We need a fixed-wing survey drone for mapping crews who work farms, quarries and pipelines. One person drives out, puts it together with a couple of hand tools, throws it by hand with the mapping camera aboard, and gets at least 45 minutes in the air. There is never a runway: it comes down on rough grass or stubble, and between flights it lies in the sun. For heavier jobs it goes off our catapult with up to 2.27 kg of other payload. Crews must be able to swap the battery without disturbing that payload, and kill the propeller by hand without losing the controls.

It should map at about 15 m/s and manage 30 m/s to get home against wind. Design for a 5 g pull-up at full payload. Ready to fly with the camera it should stay under 4 kg, and no piece may be longer than 1.4 m when packed. Crews already charge 14.8 V packs, so use those, with about 700 W for the motor. The camera is a bought unit: 210 g, 5 V, a 40 mm lens barrel pointing down and four M3 holes on 50 by 36 mm. The catapult pushes forward at up to 6 g with one finger, which enters an 8 mm slot in the belly and bears on a 4 mm cross pin. The aircraft has to leave it cleanly.

We'll make 60 a year. The shop is a small plastics and light-woodwork outfit with some machining. They don't lay up glass or carbon cloth, and assembly is by hand.

## Design

## What the flying asks for

I take 3.29 kg ready to fly with the camera. Without the camera but with 2.27 kg of payload it is 5.35 kg. At 5 g each wing then lifts 5.35 × 9.81 × 5 / 2 = 131 N. With its centre 490 mm out, that puts 64 N m on each root. The catapult load is 330 N, which is 6 g on 5.6 kg.

Two wing panels of 1,090 mm pack easily and give 2.3 m of span. With a 221 mm root chord and a nearly elliptic plan the area is about 0.44 m². At 15 m/s the lift coefficient is 0.53 with the camera and 0.87 at full payload. Taking 1.2 as the limit, it stalls at about 10 and 13 m/s. The first suits a good throw into some wind; the second needs the catapult.

## Keeping the propeller and tail off the stubble

A propeller on the nose is simplest, but the nose is only 65 mm above the belly. A 234 mm propeller there would reach 52 mm below the ground line and throw dirt at the camera. I put it behind the wing on a hump, pushing, with its shaft 195 mm up. The tips pass 78 mm above the belly and about 8 mm above the boom. The blades fold aft when the controller brakes the motor for landing. The price is a small propeller, less efficient than a larger one. It also follows the thrower's hand, so the autopilot holds the motor off until 0.3 s after the push ends. Even at 6 m/s over the ground the propeller is then 1.8 m further on, well past the hand.

A stabiliser on the boom, about 40 mm up and 340 mm to each side, would touch at 7° of roll, as early as the wing tip. On top of the fin it sits 260 mm up. There are no wheels; a bonded 0.8 mm skid takes the wear.

## A wing without cloth

Moulded laminate is ruled out, so the skins are ASA sheet formed in hollow tools, which give a true outer surface. ASA is soft, so carbon strips of 10 by 0.8 mm carry the bending. About 24 mm apart at the root, they see at most 64 N m / 0.024 m = 2.7 kN, or 335 MPa.

The skins' risk is buckling. Unsupported between spar and rear spar, about 86 mm, they would need to be 1.7 mm thick to match a 0.5 mm skin held every 25 mm. On 0.82 m² that is 1.5 kg against 0.44 kg. So ten 1.5 mm plywood webs a wing, halved into five ribs where they cross, divide 0.5 mm skins into strips of about 25 mm. With a modulus of 2,200 MPa these buckle between 3.3 MPa (edges free to turn) and 5.7 MPa (edges held). I estimate 3.7 MPa at 5 g, so this needs a load test.

## Taking the wings off

Both root moments meet in one straight 6061-T6 tube, 19.05 by 15.875 mm with a 1.6 mm wall and 350 mm long. Its section modulus is 461 mm³, so it sees 139 MPa. A round tube of the same height and wall has 233 mm³ and would see 275 MPa, about yield. The dihedral is in the wing's bore, so the tube stays straight. Its sleeves are sintered PA12, broached to size on a 22 mm land at each end and relieved between.

A cone-pointed screw under each wing bears on a grooved stud and draws the wing home. The servo plug mates in the same movement; its socket floats 0.3 mm, so it carries no load. The stabiliser is held by two M4 screws and comes off once its sprung clevis is unclipped.

## One pod for camera, battery and payload

The fuselage is two 1.05 mm ASA halves over plywood frames, with spruce rails under the loads and PA12 strips backing the seams. One 490 mm hatch gives access to all three.

The payload sits under the wing at x 519 mm, against an estimated centre of gravity at 510. With the camera aboard, full payload therefore moves the balance by 9 × 2.27 / 5.6 = 4 mm. Taking the camera out, at x 185 mm, moves it about another 13 mm aft, which the elevator has to trim. It also costs stability, so the neutral point is to be worked out before flight. The battery is ahead of it on its own sled, which slides 13 mm aft and lifts out while the payload stays. Each sled is locked by one thumb screw.

The payload has 158 mm of length and about 65 mm under the joiner's sleeve. On the sled's 58 mm width that is 0.6 litre, so 2.27 kg has to be a dense load.

The camera rides between eight foam rings of 1.4 N/mm each. With 215 g on 11.2 N/mm it bounces at 36 Hz, well under the motor's 200 Hz at full speed. Mapping at 15 m/s, the 229 mm pitch allows as few as 15 / 0.229 = 66 Hz, so the shake there is to be tested. The 4 mm launch pin sits in a PA12 block between the rails. In double shear it sees 330 / (2 × 12.6) = 13 MPa, but bending governs: at most 165 × 7 / 6.3 = 183 MPa, under mild steel's 250. The slot opens aft.

## Power for the way home

At 30 m/s, with a drag coefficient of 0.035, drag is about 8.4 N, or 250 W. With the propeller at 60% the shaft needs 420 W, which is 0.33 N m at 12,000 rpm. The 35 mm outrunner is rated at 0.4 N m. An E-clip passes the thrust to its front bearing, and a 3 mm phenolic firewall carries the motor. Scoops under the wing roots feed air past the speed controller and out under the motor.

The 8 Ah pack holds 118 Wh, 95 Wh of it usable. Cruise at a lift-to-drag ratio of 12 and 50% drive efficiency takes about 80 W, plus 10 W for electronics: roughly an hour.

## Moving the surfaces

As an upper bound I put the full dynamic pressure at 30 m/s, 551 Pa, on one face of each surface. An aileron then needs 0.28 N m, the rudder 0.10 and the elevator 0.14. Their linkages give 0.45, 0.48 and 0.48 N m rated. Flaps go down only when slow; at 20 m/s one needs 0.10 and has 0.38.

Five thin wing servos and one micro servo do this through short wire rods. The wing surfaces and elevator hang on aramid strips, the rudder on a wire. The powered servos hold position; they have no brakes.

## Wiring that fails safely

The motor's positive lead runs through an arming plug under the right wing. Pulling it stops the propeller and leaves the servos live. Motor, servos, flight electronics and camera each have a fuse, so a shorted camera can't take the controls down. Six stalled servos draw 9 A from a 10 A regulator. Leads from the nose run through eyes in the frames. Hoses join the pitot bore and side static holes to the airspeed sensor.

## Making sixty a year

Nine hollow forming tools cover the large skins, whose openings are then routed. Plywood, flat ASA, foam and all the laminate but the milled firewall are cut on the laser. Root blocks, fairings, sleds and the fin post are sintered PA12, because sheet can't give their shapes and sixty sets don't justify moulds. Only the propeller hub, lock studs and fin plate need turning or milling in metal.

## Assembly and service

The right half stays in its forming tool while the ladder of frames, rails, floor and sill goes in, then centre box, firewall and fin post. The left half closes it. The tail servos go in from the fin's right side, motor and most of the electronics through the top hatch. Each wing is built in its upper skin, closed, and fitted with servos under screwed covers. Every clevis stays reachable.

## Check against the brief

Holding up release: the higher shaft and thicker skins, not yet in the model below, and the stall speed with flap, which may call for a larger wing.

- **Packed length, 1.4 m:** met; the fuselage is 1,268 mm.
- **Under 4 kg with camera:** met at 3.29 kg. A sum by groups gives nearer 3.55 kg, still inside; to be weighed. Thicker skins add about 0.09 kg for each 0.1 mm, so they may gain 0.5 mm at most.
- **2.27 kg payload:** met for weight, but only for dense loads, at 3.8 kg per litre, denser than aluminium; the balance without the camera is to be flown. Which payloads, and how big, should it take?
- **5 g:** met in the joiner, but not in warm skins, which would see 6.7 MPa against 5.7 at best; the skins, root blocks and glue joints are to be tested. If the heavier mass is right, the pull-up's share grows by 5% and the warm skins would see 6.9 MPa.
- **Catapult, 6 g:** pin met; its bonded block and the clean release to be tested. It must leave at over 13 m/s, which takes 13² / (2 × 59) = 1.4 m at 6 g, and the low push lifts the nose. What stroke and hold-down does your catapult have?
- **45 minutes, 15 and 30 m/s:** met on paper, to be flown.
- **Hand launch:** met on paper only into wind, to be flown. In still air the throw must reach 10 m/s without the motor, or 10.4 at the heavier mass, so the autopilot sets 15° of flap for the throw, to be tested. The stall speed with that flap is to be worked out before release; if no throw reaches it, the wing must grow.
- **14.8 V, about 700 W:** met at nominal voltage, 46 A or 680 W. A full pack would push about 52 A, over 700 W, so the autopilot reads the power board and holds the throttle back to 700 W.
- **Battery swap, propeller kill:** met; the battery's sled lifts out with the payload in place, and the arming plug, 272 mm ahead of the propeller, cuts only the motor.
- **Camera's fit:** met; its tray has four 3.4 mm holes on 50 by 36 mm and a 41 mm opening for the barrel.
- **Hand tools:** met, with 2 and 2.5 mm hex keys.
- **Hot sun:** not met, and to be tested. ASA grows more than carbon; 30 K held back fully means 6 MPa in the skins, above the 5.7 MPa they bear at best, so I expect ripples. The wing and tail skins are white, because red ones would heat more. Yet air only 15 K warmer than the shop already means 3 MPa, and 6.7 MPa with the 3.7 MPa of a 5 g pull-up, so the skins must be thicker and heavier, by an amount to be worked out. How hot the battery gets in the closed pod is to be measured too.
- **Rough landings:** to be tested.
- **Sixty a year, no cloth:** no cloth is met, with bought carbon strips; for sixty a year the shop's hours per aircraft are still to be added up.

Flutter has not been worked out and must be cleared before fast flight. The 8 mm between propeller and boom leaves little for a bent blade, and a strike could throw pieces at the crew. The shaft must go higher, by an amount to be worked out; the hump grows with it, and the thrust pitches the nose down harder, so whether the elevator still holds it after the throw is to be checked.

design.py (build123d, millimetres) builds the pieces and their assembly, and ends with product, the parts list, where each made piece names the folder of its shop programs. Its other words: bodies: what moves as one, the first standing still; joins: how the copies of a body hold; joints: a tree, each at 0 in the pose drawn; stops: copies that meet at the end of a range; loops: pins that close a linkage; cables: drawn only; order: each copy with the way it comes from, and how far; show: about six seconds of the product at work; in_place: wound, tied or threaded where it sits; carries: the load of its use; yearly: how many are made in a year; spec: the ratings, loads, sizes and flows of such a product; turn: leaves its place by turning; drives: what moves each axis; tools: tool points with their payload; balances: it walks, flies, swims or balances. Part 1 of 4:

FILE: design.py
"""Fixed-wing survey drone with a pusher propeller and a T-tail. X runs aft from the nose, Y to the right wing, Z up from the belly."""

import functools
import math

from build123d import *


# ---------------------------------------------------------------- stock and bond lines
SHELL, SKIN = 1.05, 0.5
SEAM, BOND, WING_BOND = 0.09, 0.1, 0.18  # half a centre seam; glue under the fuselage's and the wing's skins
THICK_PLY, THIN_PLY, WEB_PLY, LAMINATE = 3, 2, 1.5, 1.5
LINER, SEAM_LAP, FIN_LAP = 0.9, 5, 3.5  # strips that back the fuselage's seams: thickness; lap on each half, and round the fin's sharp nose
PILOT, CLEAR = 1.7, 2.4  # holes for 2.2 tapping screws
BOARD_HOLE, PIN_HOLE = 2.7, 1.55  # for M2.5 screws and clevis pins
ACROSS, SIDE = Plane.YZ.location, Plane.XZ.location  # a plate that stands across the aircraft, and one that stands along it


# ---------------------------------------------------------------- fuselage lines
def oval(x, low, high, half):
    """An upright station of the pod or boom."""
    mid, r = (low + high) / 2, (high - low) / 2
    return [(x, 0.3 * half, low), (x, 0.84 * half, mid - 0.82 * r), (x, 1.08 * half, mid), (x, 0.8 * half, mid + 0.78 * r), (x, 0.27 * half, high)]


def vane(tail, lead, half):
    """A station of the fin, from its trailing to its leading edge."""
    widths = ((0, 2.6), (0.2, 0.55 * half), (0.55, 1.12 * half), (0.9, 0.9 * half), (1, 0.34 * half))
    return [(tail[0] + (lead[0] - tail[0]) * f, w, tail[1] + (lead[1] - tail[1]) * f) for f, w in widths]


# Each station holds the guide points of keel, bilge, waist, shoulder and crown.
POD = [oval(0, 62, 68, 3), oval(1, 57, 74, 8), oval(22, 46, 95, 20), oval(80, 27, 121, 36), oval(160, 10, 151, 49),
       oval(260, 1, 177, 58), oval(360, 1, 193, 60), oval(460, 1, 203, 58), oval(540, 1, 209, 52)]
HUMP = [[(590, 13, 1), (592, 38, 16), (594, 47, 105), (620, 34, 197), (628, 11, 214)],
        [(620, 12, 1), (621, 35, 14), (611, 44, 117), (666, 27, 204), (694, 9, 217)],
        [(642, 11, 1), (642, 33, 13), (620, 40, 121), (699, 24, 213), (754, 8, 211)],
        [(662, 11, 1), (660, 31, 12), (633, 33, 114), (705, 26, 218), (774, 7, 195)],
        [(682, 10, 1), (679, 30, 11), (641, 31, 104), (681, 28, 198), (749, 23, 180)],
        [(702, 10, 1), (699, 29, 11), (660, 29, 88), (683, 17, 156), (701, 6, 167)],
        [(724, 9, 1), (721, 27, 10), (676, 28, 61), (662, 26, 103), (684, 11, 122)],
        [(750, 8, 1), (748, 24, 10), (731, 28, 43), (707, 24, 70), (700, 8, 71)]]
BOOM = [[(790, 7, 2), (790, 20, 7), (790, 26, 35), (790, 22, 64), (790, 8, 68)],
        [(865, 6, 6), (865, 18, 11), (865, 23, 38), (865, 20, 64), (865, 7, 69)], oval(950, 10, 70, 18)]
FIN = [[(1040, 5, 13), (1038, 14, 20), (1030, 18, 42), (1022, 12, 64), (1020, 4, 72)],
       [(1130, 4, 17), (1125, 11, 24), (1105, 16, 55), (1078, 10, 92), (1070, 3, 100)],
       [(1210, 3, 12), (1198, 8, 26), (1155, 15, 75), (1111, 10, 122), (1102, 3, 133)],
       [(1249, 3, 10), (1230, 7, 32), (1178, 14, 92), (1129, 10, 146), (1120, 4, 156)],
       vane((1253, 45), (1135, 178), 12), vane((1258, 110), (1154, 204), 11), vane((1263, 175), (1170, 230), 10),
       vane((1267, 232), (1183, 252), 9), vane((1269, 264), (1191, 264), 9)]
LINES = POD + HUMP + BOOM + FIN

# ---------------------------------------------------------------- pod fittings
NOSE_CAP, PITOT = 8, (1.5, 3.3, 15)  # length of the tip; the pitot's bore, and its hose nipple's diameter and length
STATIC, STATIC_SPIGOT, STATIC_NIPPLE_Y = Pos(80, 0, 78), 4, 12  # a flush static hole in each side of the nose
HATCH_SLOPE, HATCH_LENGTH, HATCH_GAP = 7, 490, 0.6
HATCH = Pos(103, 0, 102) * Rot(Y=-HATCH_SLOPE)  # front edge of the hatch, on its parting plane
SILL_TOP, RIM_FOOT, GASKET, GASKET_WIDTH = -2.25, 0.4, 4, 5  # very soft foam, squeezed by 34% at the ends and about 26% where the hatch bows
BAYS = ((12, 128), (156, 470))  # openings in the sill for camera and battery
TONGUE, LATCH_X, LATCH_HOLE, LATCH_SCREW, ANCHOR_NUT = (6, 16), 478, 9.4, 60, 7
FRONT_FRAME, MID_FRAME, BOOM_FORMER = Pos(245, 0, 85) * ACROSS, Pos(435, 0, 100) * ACROSS, Pos(880, 0, 37) * ACROSS
NOSE_BULKHEAD = HATCH * Pos(-THICK_PLY / 2, 0, -26) * ACROSS
REAR_BULKHEAD = HATCH * Pos(HATCH_LENGTH + THICK_PLY / 2, 0, -57) * ACROSS
RAIL_X, RAIL_Y, RAIL_TOP, RAIL = (242, 613), 16, 24, (8, 10)
FLOOR_X, FLOOR_WIDTH, FLOOR_STOP = (247, 600), 48, 4  # its width where the sleds' hooks pass under it; the shoulders at its end
GUIDES, RADIO_Z = ((245, 43, 102), (435, 44, 128)), 68  # eyes in the frames for the leads; the receiver on the front frame
MODEM_AT, SENSOR_AT, HOSE_HOLE = (0, 5), (-12, -24), (14.5, 16)  # on the nose bulkhead; the hoses' hole beside the sensor, and its diameter
SKID = (290, 700, 6, 0.8)  # from, to, height of its edge, wall
LAUNCH_PIN, LAUNCH_NOTCH, LAUNCH_SLOT = Pos(259, 0, 11), (250, 286, 6), 8  # the catapult's finger pushes a cross pin in the keel: the skin's notch, from, to and height; the slot's width
VENT, VENT_SIZE, SCOOP_DEPTH, SCOOP_WALL = Pos(545, 0, 66), (40, 28, 4), 14, 1.2  # a scoop under each wing root feeds the cooling air
OUTLET, OUTLET_SIZE = Pos(703, 154.5) * Rot(Z=53), (28, 12, 4)  # it leaves under the motor, in the propeller's draught
ARMING, XT60 = Pos(474, 0, 72), (16, 8)  # arming plug under the right wing; XT60 body
ARMING_Y, ARMING_BOSS, SOCKET_FLANGE, SOCKET_SCREWS = 49, (35, 13), (34, 16, 4.5), 25  # XT60E panel socket
WINDOW, WINDOW_NOTCH, PANE = Pos(185, 0, 0), (50, 20, 5), (42, 2, 19)  # camera window; the pane's diameter, thickness and seat
CAMERA_POSTS, CAMERA_HOLES, POST_TOP, SPIGOT, TRAY_PLAY = (72, 28), (50, 36), 47, 4.6, 0.8
DAMPER, SQUEEZED, CAMERA_WASHER = 4, 2.8, (9, 3.2, 0.8)  # a ring of soft foam on each side of the camera's tray, 1.4 N/mm each: it rides at 36 Hz
BATTERY, STRAP_PITCH, BATTERY_PAD = (150, 58, 42), 70, (8, 5.5)  # a foam pad takes up the packs' scatter in length: free and squeezed
# The payload rides on its own sled under the wing, at the centre of gravity. The battery's sled lies ahead of it: it slides SLED_DROP aft and lifts out.
SLED, PAYLOAD_SLED = (Pos(x, 0, RAIL_TOP + LAMINATE) for x in (329, 519))
PAYLOAD_LENGTH, PAYLOAD_SEAT, PAYLOAD_TRAVEL, SLED_DROP = 158, 4.5, 163, 13
HOOK_REACH, BATTERY_HOOK, PAYLOAD_HOOK = 60, 8, 20  # hooks: from the sled's middle, and their lengths
SLED_PLAY, SLED_SEAT, SLED_WALL, STRAP_WAY = 0.4, 3, 2, 1.5
BATTERY_BOSS, PAYLOAD_BOSS, SLED_BOSS, SLED_SCREW = (84, 8.5), (-90, -8.5), (10, 41.5), 45  # pillars that bring the lock screws up to the fingers: diameter and height
TRAY, SPACER, BOARD = (-11, 77, 60), 5, 1.6  # avionics tray: from, to, width
POWER_BOARD, POWER_X, POWER_Z, SERVO_BOARD, SERVO_BOARD_X, BOARD_EDGE = (76, 50), -39, 32, (42, 52), 54, 4
CONTROLLER, CONTROLLER_X = (58, 28, 11), 51  # under the avionics tray
REGULATOR, REGULATOR_AT = (36, 17, 9), (8, -40.5)  # the servos' regulator, on the centre box
AVIONICS_Z, AVIONICS_SCREWS, AUTOPILOT, AUTOPILOT_X, PAD = 24, (32, 52), (44, 44, 22), 10, 3
# The autopilot's JST GH sockets, 1.25 pitch: side, place along it, and ways
SOCKETS = {"power": (1, -15, 6), "airspeed": (1, -5.5, 4), "satellite": (1, 3, 4), "controls": (1, 13.5, 8), "camera": (-1, -13, 2), "modem": (-1, -4, 4), "receiver": (-1, 5, 3)}
POWER_PLUGS = {"battery": (-30, 4), "arming": (16, 18), "motor": (23, 5), "servos": (5, 1), "autopilot": (34, 4), "camera": (-11.5, -20.7)}
SERVO_PLUGS, HEADERS = {"supply": (-13, -9), "autopilot": (-15, 10)}, [(12, 4.5 * k) for k in range(-3, 4)]

# ---------------------------------------------------------------- wing
PANEL, ROOT_CHORD, ROOT_Y, WING_TAIL = 1090, 221, 61, 150  # the trailing edge lies WING_TAIL behind the joiner
INCIDENCE, DIHEDRAL, TIP_RAKE = 1.5, 2.4, 10
CENTRE = Pos(503, 0, 98) * Rot(Y=INCIDENCE)
ROOT = CENTRE * Pos(0, ROOT_Y, 0)
WING = ROOT * Rot(X=DIHEDRAL)
CREST, EDGE = 0.32, 0.55  # thickest at this share of the chord; half the trailing edge
UPPER, LOWER, STAB_FLANK = (0.132, 0.34), (0.073, 0.47), (0.085, 0.5)  # slope of the rear wedge, and the share of the rear that is curved
HINGE_X, HINGE_GAP, WIPER_GAP, STRIP = 106, 0.5, 4, (14, 0.3)
FLAP_SPAN, AILERON_SPAN = (1, 405), (406.5, 930)
FLAP_HORN_Y, AILERON_HORN_Y, HORN_RADIUS, HORN_RAKE = 177, 420, 15, 20
FLAP_RIBS, AILERON_RIBS, SURFACE_SPAR_X = (2, 90, 290, 404), (407.5, 550, 680, 810, 929), 113
ROD_SLOT = (82, 6)
SPAR_SWEEP, SPAR_SPAN, CAP, REAR_SPAR_X = 1.8, (119, 931.3), (10, 0.8), 91.5
RIBS, TIP_RIB_Y, SLOT_PLAY = (270, 480, 660, 830), 932, 0.15  # ribs and webs are halved into each other
SADDLE, DRAG_SPAR_TOP = 14, 0.8  # width of the root block's bed under both caps; top of the strip behind the rear spar
NOSE_STRIP, NOSE_STRIP_Z, NOSE_STRIP_END, STAB_STRIP_END = 5, 0.3, 1075, 325  # plywood behind the leading edges' seams
WEB_ROOT, WEB_FORK, FORE_WEB_X, AFT_WEB_X, BAY_ENDS = 19, 5, 35, 55, (-42, 10)  # they start in forks of the root block; two of them stop at each servo
WEB_BAYS = {"Root": (WEB_ROOT, FLAP_HORN_Y + BAY_ENDS[0]), "Mid": (FLAP_HORN_Y + BAY_ENDS[1], AILERON_HORN_Y + BAY_ENDS[0])}
WEBS = {"Nose web": (-46, SPAR_SWEEP, WEB_ROOT, 745), "Front web": (-23, SPAR_SWEEP, WEB_ROOT, 885), "Rear web": (76, 0, WEB_ROOT, 1045),
        **{f"{bay} {name} web": (x, 0, *ends) for bay, ends in WEB_BAYS.items() for name, x in (("fore", FORE_WEB_X), ("aft", AFT_WEB_X))},
        "Outer fore web": (FORE_WEB_X, 0, AILERON_HORN_Y + BAY_ENDS[1], 668), "Outer aft web": (AFT_WEB_X, 0, AILERON_HORN_Y + BAY_ENDS[1], 1015), "Tip web": (104, 0, TIP_RIB_Y - 1, 1070)}
WEB_EDGE, WEB_POST, WEB_PITCH, ROD_WAY = 3.5, 6, 36, (7, 8.8, 2.5)  # what lightening holes leave, and their pitch; the pushrods' hole and its height
JOINER, JOINER_CORNER, JOINER_Z = (19.05, 15.875, 1.6, 350), 0.5, 6.5
JOINER_PLAY, BROACH_CUT, JOINER_RELIEF, JOINER_LAND = 0.03, 0.02, 0.3, 22  # it bears on a land at each end of its sleeves, which a broach opens to 0.05 of play
ROOT_RIB, ROOT_PINS, LOCK_STUD, ROOT_PLUG, PLUG = 3, ((-24, 4), (78, 2)), (-48, 4.5), (35, 3), (17, 8, 12)
ROOT_PIN_HOLE, STUD_HOLE, WAVE_WASHER = 4.3, 6.2, (9, 4.3, 0.5)  # pins and plug are bonded with the wing in place, which sets them
STUD, STUD_HEAD, STUD_GROOVE = (6, 28), (9, 2), (22, 1, 1.2)  # stands out of each side: diameter and length; its V-groove's place, floor and depth
LOCK_OFFSET, LOCK_INSERT_Z = 0.3, -5  # a cone-pointed screw in the wing's underside bears on the groove's outer flank and draws the wing home
SOCKET_FLOAT, SOCKET_COLLAR = 0.3, (2, 5, 1.5)  # the wing's socket floats; its flange: width, place behind the face, thickness
FAIRING, FAIRING_FLANKS = (40, 8, 16), ((0.16, 0.34), (0.1, 0.47))  # depth into the pod; its growth aft and in chord; its fuller section
CHEEK_Y, SLEEVE_Y, SLEEVE_WALL = 50, 56, 1.5  # inner faces of the centre box's cheeks; its sleeve's ends, which pass through the skins

# ---------------------------------------------------------------- servos and rods
SERVO, SERVO_LUGS, SERVO_MID, ARM = (30, 35, 10), (-28.5, 10.5), -20.5, 10  # from the output: lugs along the case, its middle along the shaft
SERVO_X, SERVO_Z, FLAP_ARM, AILERON_ARM = 54, 5, -125, -72  # wing servos, and their arms' angles at neutral
SERVO_BAY, COVER, COVER_POSTS = (46, 4.5, 52, 49), 0.8, 26  # opening in the lower skin: x, y from the servo's middle, length, width
CLEVIS_PIN, CLEVIS_REACH, CLEVIS_LENGTH, ROD_D, ROD_THREAD = 1.5, 11, 17, 2, 10  # M2 clevises and wire rods
SPRUNG_EXTRA = 7.5  # the elevator's sprung clevises have leaves so much longer, which spread over the horn and spring back
FIN_SERVO, FIN_SERVO_TOP, FIN_SERVO_LUGS, FIN_SERVO_SEAT, FIN_ARM = (23.5, 17, 8), -4, (-20, 8), -9, 7  # the elevator's servo; its top, lugs and their seat from the arm

# ---------------------------------------------------------------- tail
STAB_HALF, STAB_CHORD, ELEVATOR_CHORD, ELEVATOR_HALF = 340, 94, 30, 274
STAB = Pos(1252, 0, 259.5)  # on the chord, under the elevator's hinge
STAB_SCREWS, STAB_BOSS, STAB_SPAR_X, STAB_SEAT, FIN_PLATE = (-46, -16), 10.6, -31, -5, (-53, -9, 6)
STAB_CAP, STAB_SPAR_HALF = (5, 0.5), 240
ELEVATOR_HORN, ELEVATOR_HORN_Y, ELEVATOR_ROD, ROD_SLOPE = 20, 13.5, 70, 40  # outside the fin, on its right; horn and arm stand square to the rod
RUDDER_LEAN, RUDDER_HEIGHT, RUDDER_GAP, RUDDER_COVE = 9.5, 145, 0.6, 5
RUDDER = Pos(1196, 0, 45) * Rot(Y=RUDDER_LEAN)  # foot of the hinge line
RUDDER_HORN, ROD_SLOT_AHEAD, ROD_SLOT_WIDTH = (16, 6), 11, 7  # horn's reach and height; the slot in the tail hatch for arm and rod
RUDDER_SERVO = RUDDER * Pos(-52, 5.3, RUDDER_HORN[1]) * Rot(X=-90)
TAIL_HATCH, TAIL_OPENING = RUDDER * Pos(-55, 0, 22), (68, 52, 6)  # over the rudder's servo, in the fin's right side
TAIL_HATCH_SCREWS = ((-28, 20), (-28, -20), (28, 4.5))
RUDDER_HOLE, RUDDER_PIN, HEEL, HEEL_NOTCH = 2.05, (-25, 174), -31.5, (8, 12)  # drilled to run on the wire; the wire's foot and length; the seat of the screw under it

# ---------------------------------------------------------------- propeller drive
THRUST = Pos(746, 0, 195) * Rot(Y=-3) * ACROSS  # middle of the yoke, Z aft along the shaft
PROP = THRUST * Rot(Z=48)
NACELLE_END, MOTOR_FACE, MOTOR_D, MOTOR_CIRCLE, SHAFT_D, SHAFT_END = -10, -27, 35, 25, 5, -11  # 35 mm outrunner: four M3 on a 25 circle
FIREWALL_HOLES, FIREWALL_LAND = (13, 3.4), 0.6  # for the adapter and the motor's screws; square part of the edge
AIR_WINDOWS = (8, 16, 7, 2.5)  # in the firewall and the motor's base: inner and outer radius, spoke, corner
YOKE, PIVOT, BLADE_ROOT, PROP_RADIUS, PROP_PITCH = (48, 14, 10), 19, 8, 117, 229  # folding blades: 8 mm roots on 3 mm pins
BLADE = ((7.6, 7), (17, 4.6), (27, 3), (25, 2.4), (20, 1.8), (14, 1.3), (4, 0.8))  # guide sizes of chord and thickness, from the shank to the tip
ADAPTER, ADAPTER_BORE, STUD_D, STUD_END, STUD_THREAD, SET_SCREWS = (12, -25.5), (5.02, 15.5), 6, 13, 11, (-20, -14.5)
PIVOT_HOLE, YOKE_HOLE, YOKE_LEAD_IN, YOKE_SCREW_Z, SPANNER_HOLE = 3.1, 6.02, 0.4, -1, (2.5, 4)
SPINNER, SPINNER_FLANK, SPINNER_TAP = (22, 5.5, 21, 3), 45, (10, 12.5)  # diameter, land, length, flat at the tip; flank's radius; depth of thread and drill


# ================================================================ shared shapes
def block(x0, x1, y0, y1, z0, z1):
    return Solid.make_box(x1 - x0, y1 - y0, z1 - z0, Plane((x0, y0, z0)))


def peg(d, start, way, length):
    return Solid.make_cylinder(d / 2, length, Plane(start, z_dir=way))


def area(x0, x1, y0, y1):
    return Face(Wire.make_polygon([(x0, y0), (x1, y0), (x1, y1), (x0, y1)]))


def plate(sketch, thickness):
    """Sheet of that outline, with its middle plane at Z = 0."""
    with BuildPart() as sheet:
        extrude(Pos(Z=-thickness / 2) * sketch, thickness, dir=(0, 0, 1))
    return sheet.part


def spot(place, *point):
    return (place * Pos(*point)).position if point else place.position


def heading(place, *way):
    return spot(place, *way) - place.position


def polar(radius, angle):
    return radius * math.cos(math.radians(angle)), radius * math.sin(math.radians(angle))


def steps(first, last, count):
    return [first + (last - first) * k / count for k in range(count + 1)]


def corners(length, width):
    return [(x * length / 2, y * width / 2) for x in (-1, 1) for y in (-1, 1)]


def pair(place, flat=False):
    """A place on the right side, and its twin on the left: (left, right). A flat piece is turned over for the left."""
    plane = Plane(place)
    origin, x, z = (Vector(v.X, -v.Y, v.Z) for v in (plane.origin, plane.x_dir, plane.z_dir))
    return [Plane(origin, x, -z if flat else z).location, place]


# ================================================================ fuselage surface
def fair(points, t):
    """The point at t (0 to 1) on the smooth cubic curve that the guide points steer."""
    spans = len(points) - 3
    knots = [0] * 3 + steps(0, 1, spans) + [1] * 3
    span = min(int(t * spans), spans - 1)
    p = list(points[span:span + 4])
    for r in (1, 2, 3):
        for j in range(3, r - 1, -1):
            share = (t - knots[span + j]) / (knots[span + j + 4 - r] - knots[span + j])
            p[j] = tuple(a + (b - a) * share for a, b in zip(p[j - 1], p[j]))
    return p[3]


@functools.cache
def hull_point(u, v):
    """On the right side: u from the nose to the fin's top, v from the keel to the crown."""
    row = [fair(line, u) for line in zip(*LINES)]
    return Vector(fair([(row[0][0], 0, row[0][2]), *row, (row[-1][0], 0, row[-1][2])], v))


def hull_section(u, depth):
    """Half a station, that far under the outer surface."""
    points, step = [], 1e-4
    for v in steps(0, 1, 16):
        p = hull_point(u, v)
        along = hull_point(min(u + step, 1), v) - hull_point(max(u - step, 0), v)
        around = hull_point(u, v + step) - hull_point(u, v - step) if 0 < v < 1 else Vector(0, 1 - 2 * v, 0)
        q = p + along.cross(around).normalized() * depth
        points.append(Vector(depth, q.Y, q.Z) if u == 0 else Vector(q.X, q.Y, p.Z) if u == 1 else q)
    square = Vector(0, (points[1] - points[0]).length, 0), Vector(0, -(points[-1] - points[-2]).length, 0)
    return Wire([Edge.make_spline(points, square, parameters=list(range(17)), scale=False)])


@functools.cache
def hull_skin(depth):
    return Shell.make_loft([hull_section(u, depth) for u in steps(0, 1, 65)]).face()


@functools.cache
def half_hull(depth=0):
    skin = hull_skin(depth)
    nose, keel, crown, top = skin.edges().sort_by(Axis.X)
    chords = [Edge.make_line(end @ 0, end @ 1) for end in (nose, top)]
    return Solid(Shell([skin, Face(Wire([nose, chords[0]])), Face(Wire([top, chords[1]])), Face(Wire([keel, crown, *chords]))])).fix()


@functools.cache
def hull(depth=0):
    skin = hull_skin(depth)
    ends = skin.edges().sort_by(Axis.X)[::3]
    return Solid(Shell([skin, skin.mirror(Plane.XZ), *(Face(Wire([end, end.mirror(Plane.XZ)])) for end in ends)])).fix()


def room(place=Location()):
    """What the fuselage leaves for bonded pieces, seen from a piece's own place."""
    return place.inverse() * hull(SHELL + BOND)


def to_wall(start, way, depth=SHELL + BOND):
    """Distance from a point inside the fuselage to its right wall."""
    way = Vector(way).normalized()
    return min(d for hit, _ in hull_skin(depth).find_intersection_points(Axis(start, way)) if (d := (hit - Vector(start)).dot(way)) > 0)


def lining(box, thickness=LINER):
    """The layer inside the fuselage's wall, as far as it lies in that box."""
    return (room() & box) - hull(SHELL + BOND + thickness)


def frame_outlines(place, tall, *insets, faces=(-THICK_PLY / 2, THICK_PLY / 2)):
    """The outline of a frame that just clears the wall with both its faces, then that outline drawn in by each inset."""
    ways = [Vector(math.cos(a), tall * math.sin(a)).normalized() for a in steps(-math.pi / 2, math.pi / 2, 40)[1::2]]
    reach = [min(to_wall(spot(place, 0, 0, z), heading(place, *way)) for z in faces) for way in ways]
    sides = [[way * (far - inset) for way, far in zip(ways, reach)] for inset in (0, *insets)]
    return [Face(Wire([Edge.make_spline(side + [Vector(-p.X, p.Y) for p in side[::-1]], periodic=True)])) for side in sides]


def deck(level, x0, x1, inset):
    """The pod's plan at a level above the hatch's parting plane, from x0 to x1."""
    side = [(x, to_wall(spot(HATCH, x, 0, level), (0, 1, 0)) - inset) for x in steps(x0, x1, 12)]
    right, left = Edge.make_spline(side), Edge.make_spline([(x, -y) for x, y in side[::-1]])
    return Face(Wire([left, Edge.make_line(left @ 1, right @ 0), right, Edge.make_line(right @ 1, left @ 0)]))


def rounded_deck(level, x0, x1, inset, radius):
    outline = deck(level, x0, x1, inset)
    return outline.fillet_2d(radius, outline.vertices())


def in_side_view(place):
    """A place that is only turned about Y, as a place in a side view."""
    along = heading(place, 1, 0, 0)
    return Pos(place.position.X, place.position.Z) * Rot(Z=math.degrees(math.atan2(along.Z, along.X)))


def local(place, point):
    return spot(place.inverse(), *point)


def across(outline, y0, y1):
    """A side view's outline, drawn across from y0 to y1."""
    return Solid.extrude(Pos(Y=y0) * SIDE * outline.face(), (0, y1 - y0, 0))


def rounded(length, height, radius, grow=0):
    with BuildSketch() as outline:
        RectangleRounded(length + 2 * grow, height + 2 * grow, radius + grow)
    return outline.sketch


# ================================================================ aerofoils
def rise(ahead, chord, flank):
    """Height of a skin over the chord, that far ahead of the trailing edge: a flat wedge, a curve up to the crest, an elliptic nose."""
    slope, share = flank
    rear = (1 - CREST) * chord
    if ahead > rear:
        return rise(rear, chord, flank) * math.sqrt(1 - ((ahead - rear) / (chord - rear)) ** 2)
    return EDGE + slope * (ahead - max(ahead - rear * (1 - share), 0) ** 2 / (2 * share * rear))


def aerofoil(tail, chord, flanks, inset=0):
    rear, sides = (1 - CREST) * chord, []
    for sign, flank in zip((1, -1), flanks):
        high = rise(rear, chord, flank) - inset
        nose = [(tail - rear - (chord - rear - inset) * math.cos(a), sign * high * math.sin(a)) for a in steps(0, math.pi / 2, 8)]
        back = [(tail - s + (0 if s else abs(inset)), sign * max(rise(s, chord, flank) - inset, 0.15)) for s in steps(0, rear, 10)[:-1]]
        sides.append(nose + back[::-1])
    points = sides[0][::-1] + sides[1][1:]
    return Face(Wire([Edge.make_spline(points, parameters=list(range(len(points)))), Edge.make_line(points[-1], points[0])]))


def wing_chord(y):
    return ROOT_CHORD * (1 - (max(y, 0) / (PANEL + 3)) ** 2.6) ** 0.4


def wing_tail(y):
    return WING_TAIL + TIP_RAKE * (max(y - AILERON_SPAN[1], 0) / (PANEL - AILERON_SPAN[1])) ** 2


def wing_section(y, inset=0):
    return aerofoil(wing_tail(y), wing_chord(y), (UPPER, LOWER), inset)


def wing_z(x, y, side, inset=0):
    """Height of the upper (1) or lower (-1) skin."""
    chord, ahead, flank = wing_chord(y), wing_tail(y) - x, UPPER if side > 0 else LOWER
    rear = (1 - CREST) * chord
    return side * (rise(min(ahead, rear), chord, flank) - inset) * math.sqrt(1 - (max(ahead - rear, 0) / (chord - rear - inset)) ** 2)


def stab_chord(y):
    return (STAB_CHORD - 0.08 * (math.hypot(y, 40) - 40)) * (1 - (abs(y) / (STAB_HALF + 2)) ** 10) ** 0.5


def stab_z(x, y=0, inset=0):
    return rise(ELEVATOR_CHORD - x, stab_chord(y), STAB_FLANK) - inset


def lofted(sections):
    return Solid.make_loft([Pos(Y=y) * SIDE * face.outer_wire() for y, face in sections])


@functools.cache
def wing_body(inset=0):
    stations = [(PANEL + 5) * math.sin(a) / math.sin(1.5) - 5 - inset for a in steps(0, 1.5, 20)]
    return lofted([(y, wing_section(y, inset)) for y in stations])


@functools.cache
def stab_body(inset=0):
    stations = [(STAB_HALF - inset) * math.sin(a) / math.sin(1.5) for a in steps(-1.5, 1.5, 32)]
    return lofted([(y, aerofoil(ELEVATOR_CHORD, stab_chord(y), (STAB_FLANK, STAB_FLANK), inset)) for y in stations])


# ================================================================ hinge lines and linkages
LINING = SKIN + WING_BOND
HINGE_Z = wing_z(HINGE_X, 0, -1, -STRIP[1] / 2)
ELEVATOR_Z = stab_z(0) + STRIP[1] / 2
HORN_PIN = Vector(HINGE_X, HINGE_Z) + Vector(polar(HORN_RADIUS, 90 + HORN_RAKE))
SPAR = Rot(Z=90 - SPAR_SWEEP) * SIDE
UPPER_WEDGE = Pos(WING_TAIL, 0, EDGE) * Rot(Y=math.degrees(math.atan(UPPER[0])))
LOWER_WEDGE = Pos(WING_TAIL, 0, -EDGE) * Rot(Y=-math.degrees(math.atan(LOWER[0])))
STAB_WEDGE = Pos(ELEVATOR_CHORD, 0, EDGE) * Rot(Y=math.degrees(math.atan(STAB_FLANK[0])))
BAY_SLOPE = wing_z(SERVO_BAY[0] + 0.5, 0, -1) - wing_z(SERVO_BAY[0] - 0.5, 0, -1)
COVER_SEAT = Pos(SERVO_BAY[0], 0, wing_z(SERVO_BAY[0], FLAP_HORN_Y, -1, -0.1)) * Rot(Y=-math.degrees(math.atan(BAY_SLOPE)))
COVER_SCREWS = [(SERVO_X + lug - SERVO_BAY[0], side * COVER_POSTS / 2) for lug in SERVO_LUGS for side in (-1, 1)]
FLAP_SERVO, AILERON_SERVO = (WING * Pos(SERVO_X, y, SERVO_Z) for y in (FLAP_HORN_Y, AILERON_HORN_Y))
FLAP_OUTPUT, AILERON_OUTPUT = FLAP_SERVO * Rot(Y=-FLAP_ARM), AILERON_SERVO * Rot(Y=-AILERON_ARM)
ELEVATOR_PIN = Vector(0, ELEVATOR_Z) + Vector(polar(ELEVATOR_HORN, ROD_SLOPE - 90))
ELEVATOR_SHAFT = ELEVATOR_PIN - Vector(polar(ELEVATOR_ROD, ROD_SLOPE)) - Vector(polar(FIN_ARM, ROD_SLOPE - 90))
ELEVATOR_SERVO = STAB * Pos(ELEVATOR_SHAFT.X, ELEVATOR_HORN_Y, ELEVATOR_SHAFT.Y)
ELEVATOR_OUTPUT, RUDDER_OUTPUT = ELEVATOR_SERVO * Rot(Y=90 - ROD_SLOPE), RUDDER_SERVO * Rot(Y=-90)


class Link:
    """A straight pushrod between two parallel clevis pins."""

    def __init__(self, first, second, axis, extra=0):
        self.pins, self.axis = (first, second), Vector(axis)
        self.way, self.length = (second - first).normalized(), (second - first).length - 2 * (CLEVIS_REACH + extra)
        self.clevises = [Plane(first, self.way, self.axis).location, Plane(second, -self.way, self.axis).location]
        self.rod = self.clevises[0] * Pos(X=CLEVIS_REACH + extra)
        self.nuts = [clevis * Pos(X=CLEVIS_LENGTH + extra) * Rot(Y=90) for clevis in self.clevises]

    def left(self):
        first, second, axis = (Vector(v.X, -v.Y, v.Z) for v in (*self.pins, -self.axis))
        return Link(first, second, axis)


FLAP_LINK = Link(spot(FLAP_OUTPUT, ARM, 0, 0), spot(WING, HORN_PIN.X, FLAP_HORN_Y, HORN_PIN.Y), heading(WING, 0, 1, 0))
AILERON_LINK = Link(spot(AILERON_OUTPUT, ARM, 0, 0), spot(WING, HORN_PIN.X, AILERON_HORN_Y, HORN_PIN.Y), heading(WING, 0, 1, 0))
RUDDER_LINK = Link(spot(RUDDER_OUTPUT, ARM, 0, 0), spot(RUDDER, 0, *RUDDER_HORN), heading(RUDDER, 0, 0, 1))
ELEVATOR_LINK = Link(spot(ELEVATOR_OUTPUT, FIN_ARM, 0, 0), spot(STAB, ELEVATOR_PIN.X, ELEVATOR_HORN_Y, ELEVATOR_PIN.Y), (0, 1, 0), SPRUNG_EXTRA)
LINKS = [FLAP_LINK.left(), FLAP_LINK, AILERON_LINK.left(), AILERON_LINK, RUDDER_LINK, ELEVATOR_LINK]
FIN_POCKET = ELEVATOR_SERVO * Pos(sum(FIN_SERVO_LUGS) / 2, -ELEVATOR_HORN_Y, 0)  # on the fin's middle plane
FIN_POCKET_RIM = (FIN_SERVO_LUGS[1] - FIN_SERVO_LUGS[0] + 7.4, FIN_SERVO[2] + 2.6, 1.6)
SLEEVE = (JOINER[0] + 2 * (JOINER_PLAY + SLEEVE_WALL), JOINER[1] + 2 * (JOINER_PLAY + SLEEVE_WALL), 1.6)
SLEEVE_TOP = JOINER_Z + SLEEVE[1] / 2


# ================================================================ fuselage pieces
def launch_notch(grow=0):
    x0, x1, high = LAUNCH_NOTCH
    return Pos((x0 + x1) / 2, high - 12) * rounded(x1 - x0, 24, 5, grow)


def heel_notch(grow=0):
    return Pos(0, HEEL + 2 - HEEL_NOTCH[1] / 2) * rounded(*HEEL_NOTCH, 1.6, grow)


def side_openings(side, hatch_radius=1.6):
    """What is cut out of a fuselage half, by name, in side view."""
    centre = in_side_view(CENTRE)
    with BuildSketch() as saddle:  # with room for the elevator to go down
        with BuildLine():
            seat = Spline([(x, -stab_z(x) - 0.4) for x in steps(ELEVATOR_CHORD - STAB_CHORD + 4, -2, 10)])
            Polyline(seat @ 1, (24, -12), (24, 10), (-76, 10), (-76, 0), seat @ 0)
        make_face()
    openings = {
        "Hatch": in_side_view(HATCH) * Pos(HATCH_LENGTH / 2, 50 - HATCH_GAP / 2) * RectangleRounded(HATCH_LENGTH, 100, hatch_radius),
        "Static port": in_side_view(STATIC) * Circle(STATIC_SPIGOT / 2 + 0.15),
        "Camera window": Pos(WINDOW.position.X, WINDOW_NOTCH[1] - 12) * RectangleRounded(WINDOW_NOTCH[0], 24, WINDOW_NOTCH[2]),
        "Launch block": launch_notch(),
        "Root pin": centre * Pos(ROOT_PINS[0]) * Circle(2.5),  # these four lie under the root fairing; stud and sleeve set the wing's incidence
        "Lock stud": centre * Pos(LOCK_STUD) * Circle(STUD_HOLE / 2),
        "Joiner's sleeve": centre * Pos(0, JOINER_Z) * rounded(*SLEEVE, 0.1),
        "Wing plug": centre * Pos(ROOT_PLUG) * RectangleRounded(PLUG[0] + 2, PLUG[1] + 2, 2),
        "Cooling inlet": in_side_view(VENT) * rounded(*VENT_SIZE),
        "Cooling outlet": OUTLET * rounded(*OUTLET_SIZE),
        "Nacelle end": in_side_view(THRUST * ACROSS.inverse()) * Pos(NACELLE_END + 20, 0) * RectangleRounded(40, 56, 2),
        "Heel of the fin post": in_side_view(RUDDER) * heel_notch(),
        "Rudder cove": in_side_view(RUDDER) * Pos(40 - RUDDER_COVE, RUDDER_HEIGHT / 2) * RectangleRounded(80, RUDDER_HEIGHT + 2 * RUDDER_GAP, 1.6),
        "Stabiliser saddle": in_side_view(STAB) * saddle.sketch}
    if side > 0:
        openings["Arming plug"] = Pos(ARMING.position.X, ARMING.position.Z) * RectangleRounded(ARMING_BOSS[0] + 0.6, ARMING_BOSS[1] + 0.6, 2)
        openings["Tail hatch"] = in_side_view(TAIL_HATCH) * rounded(*TAIL_OPENING)
        openings["Elevator servo"] = in_side_view(FIN_POCKET) * rounded(*FIN_POCKET_RIM, 0.15)
    return {name: sketch.face() for name, sketch in openings.items()}


@functools.cache
def fuselage_blank():
    with BuildPart() as blank:
        add(half_hull())
        add(half_hull(SHELL), mode=Mode.SUBTRACT)
        add(block(-1, NOSE_CAP + 2 * SEAM, -1, 50, 0, 200), mode=Mode.SUBTRACT)
    return blank.part


def fuselage_half(side):
    trim = Sketch() + list(side_openings(side).values())
    with BuildPart() as half:
        add(fuselage_blank())
        extrude(Pos(Y=-1) * SIDE * trim, 70, dir=(0, 1, 0), mode=Mode.SUBTRACT)
    return half.part


def make_right_fuselage_half():
    return fuselage_half(1)


def make_left_fuselage_half():
    return mirror(fuselage_half(-1), Plane.XZ)


def make_nose_cap():
    pitot = hull_point(0, 0.5).Z
    with BuildPart() as cap:
        add(hull() & block(-1, NOSE_CAP, -40, 40, 0, 120))
        add(room() & block(NOSE_CAP - 1, NOSE_CAP + 8, -40, 40, 0, 120))
        add(lining(HATCH * block(-120, -THICK_PLY - 0.5, -SEAM_LAP, SEAM_LAP, -90, 40) & block(NOSE_CAP + 4, 120, -9, 9, 0, 140)))  # tongues behind both seams
        add(peg(PITOT[1], (NOSE_CAP, 0, pitot), (1, 0, 0), PITOT[2]))
        add(peg(PITOT[0], (-1, 0, pitot), (1, 0, 0), 30), mode=Mode.SUBTRACT)
    return cap.part


def make_static_port():  # joins the two holes, so that sideslip cancels
    bore, nipple, length = PITOT
    wall = to_wall(STATIC.position, (0, 1, 0))
    with BuildPart() as port:
        add(room(STATIC) & peg(6, (0, -50, 0), (0, 1, 0), 100).fuse(*(peg(12, (0, side * (wall - 3), 0), (0, side, 0), 10) for side in (-1, 1))))
        add(STATIC.inverse() * hull() & peg(STATIC_SPIGOT, (0, -50, 0), (0, 1, 0), 100))
        add(peg(nipple, (0, STATIC_NIPPLE_Y, 0), (0, 0, -1), length))
        add([peg(bore, (0, -50, 0), (0, 1, 0), 100), peg(bore, (0, STATIC_NIPPLE_Y, 0), (0, 0, -1), length)], mode=Mode.SUBTRACT)
    return port.part


def make_belly_skid():
    x0, x1, high, wall = SKID
    with BuildPart() as skid:
        add(hull(-2 * BOND - wall) & block(x0, x1, -50, 50, -5, high))
        add(hull(-2 * BOND), mode=Mode.SUBTRACT)
    return skid.part


def make_launch_block():  # bonded between the rails and behind the front frame; its slot opens aft, so that the aircraft flies off the finger
    (x0, x1, high), (pin_x, _, pin_z) = LAUNCH_NOTCH, LAUNCH_PIN.position
    front, half, top = FRONT_FRAME.position.X + THICK_PLY / 2 + BOND, RAIL_Y - RAIL[0] / 2 - BOND, RAIL_TOP - BOND
    with BuildSketch() as cheek:
        Polygon((front, 0), (x1 + 3, 0), (x1 + 3, high + 3), (pin_x + 10, top), (front, top), align=None)
    with BuildSketch() as slot:
        Polygon((x0 + 3.5, -1), (x1 - 3.5, -1), (x1 - 3.5, 2), (pin_x + 7, pin_z + 7), (x0 + 3.5, pin_z + 7), align=None)
    with BuildSketch() as sole:  # it stops short of a feather edge
        side = [(x, to_wall((x, 0, high - 1.2), (0, 1, 0), 0)) for x in (x0, x1)]
        Polygon(*((x, -y) for x, y in side), *side[::-1], align=None)
    with BuildPart() as hard_point:
        add(room() & across(cheek.sketch, -half, half).fuse(block(front, x1 + 3, -30, 30, 0, high + 3)))
        add(hull() & across(launch_notch(-0.2), -30, 30) & plate(sole.sketch, 2 * high))
        add([across(slot.sketch, -LAUNCH_SLOT / 2, LAUNCH_SLOT / 2), peg(4.1, (pin_x, -half, pin_z), (0, 1, 0), 2 * half)], mode=Mode.SUBTRACT)
    return hard_point.part


@functools.cache
def make_right_scoop():  # its rim sits in the inlet, and its flange doubles the edge
    length, height, _ = VENT_SIZE
    pod = VENT.inverse() * half_hull() & block(-35, 35, 20, 70, -25, 25)
    mouth, tail = -length / 2, length / 2 + 3
    lip, foot = (to_wall(spot(VENT, x, 0, 0), (0, 1, 0), 0) + SCOOP_WALL for x in (mouth, tail))

    def hood(inset):
        with BuildSketch(Plane.XY.offset(inset - height / 2)) as plan:
            with BuildLine():
                arc = TangentArc((mouth - inset, lip + SCOOP_DEPTH + SCOOP_WALL - inset), (tail - 2 * inset, foot), tangent=(1, 0))
                Polyline(arc @ 1, (tail - 2 * inset, 30), (mouth - inset, 30), arc @ 0)
            make_face()
        return Solid.extrude(plan.sketch.face(), (0, 0, height - 2 * inset))

    skin = Pos(Y=SCOOP_WALL) * pod
    with BuildPart() as scoop:
        add([skin & across(rounded(*VENT_SIZE, 5), 30, 80), hood(0)])
        add(Pos(Y=SEAM + BOND) * pod - across(rounded(*VENT_SIZE, -0.2), 0, 80), mode=Mode.SUBTRACT)
        add([Pos(Y=-SHELL) * pod, hood(SCOOP_WALL) - skin, hood(SCOOP_WALL) & across(rounded(*VENT_SIZE, -SCOOP_WALL), 0, 80)], mode=Mode.SUBTRACT)
    return scoop.part


def make_left_scoop():
    return mirror(make_right_scoop(), Plane.XZ)


def behind_rear_bulkhead():
    return REAR_BULKHEAD * block(-SEAM_LAP, SEAM_LAP, -150, 150, THICK_PLY / 2 + BOND, 400)


def make_crown_strip():  # from the rear bulkhead to the motor
    with BuildPart() as strip:
        add(lining(behind_rear_bulkhead() & THRUST * block(-9, 9, 0, 40, -200, MOTOR_FACE - 20)))
    return strip.part


def hoop(side):
    """Against a face of the boom former."""
    return BOOM_FORMER * block(-40, 40, -40, 40, *sorted((side * (THICK_PLY / 2 + BOND), side * (THICK_PLY / 2 + 6))))


def make_boom_liner():  # backs keel and crown from the rear bulkhead and the cooling outlet to the former
    with BuildPart() as liner:
        add(lining((behind_rear_bulkhead() & block(500, BOOM_FORMER.position.X - 4, -9, 9, -5, OUTLET.position.Y - 16)).fuse(hoop(-1))))
    return liner.part


def make_fin_liner():  # backs the keel and the fin's leading edge, from the former to the fin post
    start, end = BOOM_FORMER.position.X + 4, spot(RUDDER, -8, 0, HEEL).X
    with BuildPart() as liner:
        add(lining(block(start, end, -SEAM_LAP, SEAM_LAP, -5, 80).fuse(block(start, end, -FIN_LAP, FIN_LAP, 0, STAB.position.Z - 24), hoop(1))))
    return liner.part


def rail_holes(place):
    """Where the two rails pass through a frame."""
    centre = Plane(place).intersect(Axis((0, 0, RAIL_TOP - RAIL[1] / 2), (1, 0, 0)))
    z, lean = local(place, centre).Y, abs(heading(place, 0, 0, 1).Z)
    high = RAIL[1] / 2 + 0.1 + lean * THICK_PLY * 0.7
    return [area(y - RAIL[0] / 2 - 0.1, y + RAIL[0] / 2 + 0.1, z - high, z + high) for y in (-RAIL_Y, RAIL_Y)]


def under_sill(place):
    """Height in an upright frame at which the sill lies on it."""
    underside = Plane(HATCH).offset(SILL_TOP - THIN_PLY)
    return local(place, underside.intersect(Axis(spot(place, 0, 0, -THICK_PLY / 2), (0, 0, 1)))).Y


def cable_eyes(place, guide):
    """The lugs on both sides of a frame, and their open eyes."""
    _, y, z = guide
    z -= place.position.Z
    lugs = [Pos(side * y, z) * Face(Wire.make_circle(6.5)) for side in (-1, 1)]
    eyes = [Pos(side * y, z) * Face(Wire.make_circle(4)) for side in (-1, 1)]
    return lugs, [*eyes, area(-y, y, z - 1.2, z + 1.2)]


def make_nose_bulkhead():
    parting = local(NOSE_BULKHEAD, HATCH.position).Y
    with BuildSketch() as outline:
        add(frame_outlines(NOSE_BULKHEAD, 1.4)[0])
        add(area(-TONGUE[1] / 2 - 0.3, TONGUE[1] / 2 + 0.3, parting - 1, parting + RIM_FOOT + THIN_PLY), mode=Mode.SUBTRACT)
        with Locations((HOSE_HOLE[0], SENSOR_AT[1])):
            Circle(HOSE_HOLE[1] / 2, mode=Mode.SUBTRACT)
    return plate(outline.sketch, THICK_PLY)


def make_front_frame():
    outer, inner = frame_outlines(FRONT_FRAME, 1.4, 9)
    top, rails = under_sill(FRONT_FRAME), rail_holes(FRONT_FRAME)
    lugs, eyes = cable_eyes(FRONT_FRAME, GUIDES[0])
    with BuildSketch() as outline:
        add(outer & area(-70, 70, -110, top))
        add(inner & area(-70, 70, RADIO_Z + 14 - FRONT_FRAME.position.Z, top - 9), mode=Mode.SUBTRACT)
        add(lugs)
        add([*rails, *eyes], mode=Mode.SUBTRACT)
    return plate(outline.sketch, THICK_PLY)


def make_mid_frame():  # open at the top
    outer, inner = frame_outlines(MID_FRAME, 1.6, 9)
    rails, (lugs, eyes) = rail_holes(MID_FRAME), cable_eyes(MID_FRAME, GUIDES[1])
    beam = rails[0].center().Y
    with BuildSketch() as outline:
        add(outer & area(-70, 70, -110, under_sill(MID_FRAME)))
        add([inner & area(-70, 70, beam + 2, 110), area(-BATTERY[1] / 2 - 1.5, BATTERY[1] / 2 + 1.5, beam + 2, 0)], mode=Mode.SUBTRACT)
        add(lugs)
        add([*rails, *eyes], mode=Mode.SUBTRACT)
    return plate(outline.sketch, THICK_PLY)


def make_rear_bulkhead():
    outer, inner = frame_outlines(REAR_BULKHEAD, 2.2, 9)
    rails = rail_holes(REAR_BULKHEAD)
    beam = rails[0].center().Y
    shaft = local(REAR_BULKHEAD, Plane(REAR_BULKHEAD).intersect(Axis(THRUST.position, heading(THRUST, 0, 0, 1)))).Y
    with BuildSketch() as outline:
        add(outer)
        add(inner & area(-70, 70, beam + 12, 46), mode=Mode.SUBTRACT)
        add(rails, mode=Mode.SUBTRACT)
        with Locations((0, shaft)):  # the motor and its leads go in through here
            Circle(MOTOR_D / 2 + 1.5, mode=Mode.SUBTRACT)
        add(area(-7.5, 7.5, shaft - MOTOR_D / 2 - 5, shaft), mode=Mode.SUBTRACT)
    return plate(outline.sketch, THICK_PLY)


def make_boom_former():
    outer, inner = frame_outlines(BOOM_FORMER, 1.4, 4.5)
    with BuildSketch() as outline:
        add(outer)
        add(inner, mode=Mode.SUBTRACT)
    return plate(outline.sketch, THICK_PLY)


FIREWALL = THRUST * Pos(Z=MOTOR_FACE + THICK_PLY / 2)


def firewall_outline(z):
    return frame_outlines(FIREWALL, 1, faces=[max(z, FIREWALL_LAND - THICK_PLY / 2)])[0]


def air_windows():
    inner, outer, spoke, corner = AIR_WINDOWS
    with BuildSketch() as windows:
        Circle(outer)
        Circle(inner, mode=Mode.SUBTRACT)
        with PolarLocations(outer / 2, 4):
            Rectangle(outer + 2, spoke, mode=Mode.SUBTRACT)
        fillet(windows.vertices(), corner)
    return windows.sketch


def make_firewall():  # its edge is bevelled to the hump's taper
    with BuildPart() as firewall:
        loft([Pos(Z=z) * firewall_outline(z) for z in (-THICK_PLY / 2, FIREWALL_LAND - THICK_PLY / 2, THICK_PLY / 2)], ruled=True)
        Hole(FIREWALL_HOLES[0] / 2)
        with PolarLocations(MOTOR_CIRCLE / 2, 4):
            Hole(FIREWALL_HOLES[1] / 2)
        extrude(air_windows(), THICK_PLY, both=True, mode=Mode.SUBTRACT)
    return firewall.part


def make_nacelle_collar():  # flush with the nacelle's end; its face seats the firewall square to the thrust line and widens its bond
    face = MOTOR_FACE + THICK_PLY + BOND
    with BuildPart() as collar:
        add(room(THRUST) & block(-30, 30, -30, 30, face, NACELLE_END))
        add((THRUST.inverse() * hull(SHELL + BOND + LINER) & block(-30, 30, -30, 30, face + 1.2, NACELLE_END + 1)), mode=Mode.SUBTRACT)
        add(peg(2 * AIR_WINDOWS[1], (0, 0, face - 1), (0, 0, 1), 2.4), mode=Mode.SUBTRACT)
        with Locations((0, 0, NACELLE_END)):  # the motor's screws pass here
            with PolarLocations(MOTOR_CIRCLE / 2 + 2, 4):
                Box(12, 6.5, 14, mode=Mode.SUBTRACT)
    return collar.part


def make_rail():
    with BuildPart() as rail:
        Box(RAIL_X[1] - RAIL_X[0], *RAIL, align=(Align.MIN, Align.CENTER, Align.MAX))
    return rail.part


def make_hatch_sill():
    with BuildSketch() as outline:
        add(deck(SILL_TOP, 0, HATCH_LENGTH, 0))
        for x0, x1 in BAYS:
            add(rounded_deck(SILL_TOP, x0, x1, 7, 6), mode=Mode.SUBTRACT)
        with Locations((LATCH_X, 0)):
            Circle(2.3, mode=Mode.SUBTRACT)
    return plate(outline.sketch, THIN_PLY)


def make_hatch_gasket():
    level = SILL_TOP + GASKET
    with BuildSketch() as outline:
        add(rounded_deck(level, 1.5, HATCH_LENGTH - 2, 0.6, 2))
        add(rounded_deck(level, 1.5 + GASKET_WIDTH, HATCH_LENGTH - 2 - GASKET_WIDTH, 0.6 + GASKET_WIDTH, 2), mode=Mode.SUBTRACT)
    return plate(outline.sketch, GASKET)


def make_hatch():
    with BuildPart() as hatch:
        add(HATCH.inverse() * hull() & block(HATCH_GAP, HATCH_LENGTH - HATCH_GAP, -70, 70, HATCH_GAP / 2, 100))
        add(HATCH.inverse() * hull(SHELL), mode=Mode.SUBTRACT)
        add(peg(LATCH_HOLE, (LATCH_X, 0, 20), (0, 0, 1), 50), mode=Mode.SUBTRACT)
    return hatch.part


def make_hatch_rim():
    level = RIM_FOOT + THIN_PLY
    with BuildSketch() as outline:
        add(deck(level, 1, HATCH_LENGTH - 1.5, 0))
        with Locations((0, 0)):
            RectangleRounded(2 * TONGUE[0], TONGUE[1], 2)
        add(rounded_deck(level, 10, LATCH_X - 8, 7, 6), mode=Mode.SUBTRACT)
        with Locations((LATCH_X, 0)):
            Circle(4.1, mode=Mode.SUBTRACT)
    return plate(outline.sketch, THIN_PLY)


def latch_head():
    """Height of the latch screw's head, just under the hatch's crown."""
    return to_wall(spot(HATCH, LATCH_X, 0.5, 0), heading(HATCH, 0, 0, 1), 0) - 0.9

def make_hatch_former():  # its pillar stops on the sill and sets the gasket's squeeze
    foot, head = RIM_FOOT + THIN_PLY, latch_head()
    with BuildPart() as former:
        add(block(HATCH_LENGTH - 3, HATCH_LENGTH - 1.5, -50, 50, foot, 70))
        add(block(LATCH_X, HATCH_LENGTH - 2, -0.75, 0.75, foot, 70))
        add(peg(8, (LATCH_X, 0, SILL_TOP), (0, 0, 1), 70))
        add(peg(14, (LATCH_X, 0, head - 5), (0, 0, 1), 10))
        add(room(HATCH), mode=Mode.INTERSECT)
        with Locations((LATCH_X, 0, head)):
            CounterSinkHole(2.2, 4.5, counter_sink_angle=90)
    return former.part


def joiner_way(y0, y1, play=JOINER_PLAY):
    w, h = JOINER[0] / 2 + play, JOINER[1] / 2 + play
    return block(-w, w, y0, y1, JOINER_Z - h, JOINER_Z + h)


def joiner_bore(y0, y1):
    """Through a sleeve, relieved between the lands."""
    return [joiner_way(y0 - 2, y1 + 2), joiner_way(y0 + JOINER_LAND, y1 - JOINER_LAND, JOINER_RELIEF)]


def joiner_mouth(way, play=JOINER_PLAY, lead=1.5):
    """The lead-in of a joiner's way that starts at Y = 0 and runs that way."""
    w, h = JOINER[0] + 2 * play, JOINER[1] + 2 * play
    return Solid.make_loft([Pos(0, way * y, JOINER_Z) * SIDE * Wire.make_rect(w + 2 * flare, h + 2 * flare) for y, flare in ((-lead, lead), (lead, -0.1))], True)


def plug_way(y0, y1, margin):
    (x, z), w, h = ROOT_PLUG, PLUG[0] / 2 + margin, PLUG[1] / 2 + margin
    return block(x - w, x + w, y0, y1, z - h, z + h)


POWER = Pos(POWER_X, 0, POWER_Z) * Rot(Z=90)  # the power board's underside, on the centre box


def tray_holes():
    return [(AUTOPILOT_X + x, y) for x, y in corners(*AVIONICS_SCREWS)]


SOCKET_FACE = ROOT_Y - 0.4


def make_centre_box():  # takes the joiner, backs the wings' sockets, and carries power board, regulator and avionics tray
    posts = [*(spot(POWER, x, y, 0) for x, y in board_holes(POWER_BOARD)), *(Vector(x, y, AVIONICS_Z) for x, y in tray_holes())]
    front, back = min(post.X for post in posts), SOCKET_FACE - PLUG[2] - BOND
    (shelf_x, shelf_y), (plug_x, plug_z) = REGULATOR_AT, ROOT_PLUG
    with BuildPart() as box:
        for side in (-1, 1):
            add(block(front - 2, 15, *sorted((side * CHEEK_Y, side * ROOT_Y)), -6, 20))
            add(block(10, plug_x + PLUG[0] / 2 + 2, *sorted((side * (back - 2), side * ROOT_Y)), plug_z - PLUG[1] / 2 - 2, plug_z + PLUG[1] / 2 + 2))
        add(block(0, shelf_x + REGULATOR[0] / 2, -CHEEK_Y - 1, shelf_y + REGULATOR[1] / 2, SLEEVE_TOP - 1.5, SLEEVE_TOP))
        for x, y, z in posts:
            if x < LOCK_STUD[0]:  # on a bracket from the cheek
                add([block(x - 2, x + 2, *sorted((y, math.copysign(CHEEK_Y + 1, y))), 12, 20), peg(6.5, (x, y, 12), (0, 0, 1), z - 12)])
            else:
                add([block(*sorted((x, 0)), y - 1.5, y + 1.5, 4, 15), peg(6.5, (x, y, 4), (0, 0, 1), z - 4)])
            add(peg(PILOT, (x, y, 0), (0, 0, 1), z), mode=Mode.SUBTRACT)
        add(room(CENTRE), mode=Mode.INTERSECT)
        add(across(Pos(0, JOINER_Z) * rounded(*SLEEVE), -SLEEVE_Y, SLEEVE_Y))
        add(joiner_bore(-SLEEVE_Y, SLEEVE_Y), mode=Mode.SUBTRACT)
        for side in (-1, 1):
            add([Pos(Y=side * SLEEVE_Y) * joiner_mouth(-side, lead=0.8), plug_way(*sorted((side * back, side * ROOT_Y)), SOCKET_FLOAT),
                 plug_way(*sorted((side * (back - 3), side * ROOT_Y)), -1.5)], mode=Mode.SUBTRACT)
        for (x, z), d in ((ROOT_PINS[0], ROOT_PIN_HOLE), (LOCK_STUD, STUD_HOLE)):
            add(peg(d, (x, -ROOT_Y, z), (0, 1, 0), 2 * ROOT_Y), mode=Mode.SUBTRACT)
    return box.part


def make_lock_stud():
    (d, length), (head_d, head), (groove, floor, depth) = STUD, STUD_HEAD, STUD_GROOVE
    with BuildPart() as stud:
        with BuildSketch(Plane.XZ):
            Polygon((0, -head), (head_d / 2, -head), (head_d / 2, 0), (d / 2, 0), (d / 2, groove - floor / 2 - depth), (d / 2 - depth, groove - floor / 2),
                    (d / 2 - depth, groove + floor / 2), (d / 2, groove + floor / 2 + depth), (d / 2, length - 1), (d / 2 - 1, length), (0, length), align=None)
        revolve(axis=Axis.Z)
    return stud.part


@functools.cache
def make_right_root_fairing():
    level = Rot(X=-DIHEDRAL)
    pocket = Solid.extrude(Pos(Y=-1.5) * SIDE * (wing_section(0, 1.5) & area(ROOT_PLUG[0], 126, -20, 20)), (0, -FAIRING[0], 0))
    collar, behind, _ = SOCKET_COLLAR
    keep = [level * plug_way(-50, 0, collar + SOCKET_FLOAT + 1.5), level * peg(8, (ROOT_PINS[1][0], 0, ROOT_PINS[1][1]), (0, -1, 0), 50)]
    with BuildPart() as fairing:
        add(lofted([(-FAIRING[0], aerofoil(WING_TAIL + FAIRING[1], ROOT_CHORD + FAIRING[2], FAIRING_FLANKS, -0.5)), (0, wing_section(0))]))
        add(pocket.cut(*keep), mode=Mode.SUBTRACT)
        add(WING.inverse() * Pos(Y=SEAM + BOND) * half_hull(), mode=Mode.SUBTRACT)
        add([level * joiner_way(-30, 5, JOINER_RELIEF), level * joiner_mouth(-1, JOINER_RELIEF),
             level * across(Pos(0, JOINER_Z) * rounded(*SLEEVE, 0.1), -30, SLEEVE_Y - ROOT_Y + 0.2)], mode=Mode.SUBTRACT)
        add([level * plug_way(-30, 5, SOCKET_FLOAT), level * plug_way(-30, SOCKET_FACE - ROOT_Y - behind + 0.1, collar + SOCKET_FLOAT)], mode=Mode.SUBTRACT)
        for (x, z), d in ((ROOT_PINS[0], ROOT_PIN_HOLE), (ROOT_PINS[1], ROOT_PIN_HOLE), (LOCK_STUD, STUD_HOLE)):
            add(level * peg(d, (x, 5, z), (0, -1, 0), 35), mode=Mode.SUBTRACT)
            add(level * Solid.make_cone(d / 2 + 1.2, d / 2 - 0.2, 1.4, Plane((x, 0.5, z), z_dir=(0, -1, 0))), mode=Mode.SUBTRACT)
    return fairing.part


def make_left_root_fairing():
    return mirror(make_right_root_fairing(), Plane.XZ)


def make_window_frame():  # fills the notch in the belly and carries the camera
    pane_d, pane_t, seat = PANE
    with BuildSketch(Plane.XZ.offset(-40)) as notch:
        with Locations((0, WINDOW_NOTCH[1] - 12)):
            RectangleRounded(WINDOW_NOTCH[0] - 0.6, 24 - 0.6, WINDOW_NOTCH[2] - 0.3)
    top = POST_TOP + 2 * SQUEEZED + LAMINATE
    posts = [peg(CAMERA_WASHER[0], (x, y, 0), (0, 0, 1), POST_TOP) for x, y in corners(*CAMERA_POSTS)]
    hollow = (Pos(Z=2) * room(WINDOW) & block(-50, 50, -50, 50, 0, 60)).cut(peg(pane_d + 5, (0, 0, 0), (0, 0, 1), seat + pane_t), *posts)
    with BuildPart() as frame:
        add(room(WINDOW) & block(-42, 42, -40, 40, 0, 24).fuse(*posts))
        add(WINDOW.inverse() * hull() & Solid.extrude(notch.sketch.face(), (0, -80, 0)))
        add(hollow, mode=Mode.SUBTRACT)
        add([Solid.make_cone(pane_d / 2 + 2, pane_d / 2 - 2, seat), peg(pane_d + 0.3, (0, 0, seat), (0, 0, 1), 3)], mode=Mode.SUBTRACT)
        add([peg(SPIGOT, (x, y, POST_TOP), (0, 0, 1), top - POST_TOP) for x, y in corners(*CAMERA_POSTS)])  # the screws clamp on these, not on the foam
        with Locations([(x, y, top) for x, y in corners(*CAMERA_POSTS)]):
            Hole(PILOT / 2, 10)
    return frame.part


def make_window_pane():
    with BuildSketch() as outline:
        Circle(PANE[0] / 2)
    return plate(outline.sketch, PANE[1])


def make_arming_bezel():
    with BuildSketch(Plane.XZ.offset(-ARMING_Y)) as boss:
        RectangleRounded(*ARMING_BOSS, 2)
    with BuildPart() as bezel:
        add(ARMING.inverse() * half_hull() & Solid.extrude(boss.sketch.face(), (0, 20, 0)))
        add(room(ARMING) & block(-21, 21, ARMING_Y, 70, -10, 10))
        Box(XT60[0] + 0.6, 140, XT60[1] + 0.6, mode=Mode.SUBTRACT)
        for x in (-SOCKET_SCREWS / 2, SOCKET_SCREWS / 2):
            add([peg(BOARD_HOLE + 0.2, (x, ARMING_Y, 0), (0, 1, 0), 10), peg(5.6, (x, ARMING_Y + 2, 0), (0, 1, 0), 10)], mode=Mode.SUBTRACT)
    return bezel.part


def tail_opening(grow):
    return across(rounded(*TAIL_OPENING, grow), 2, 30)
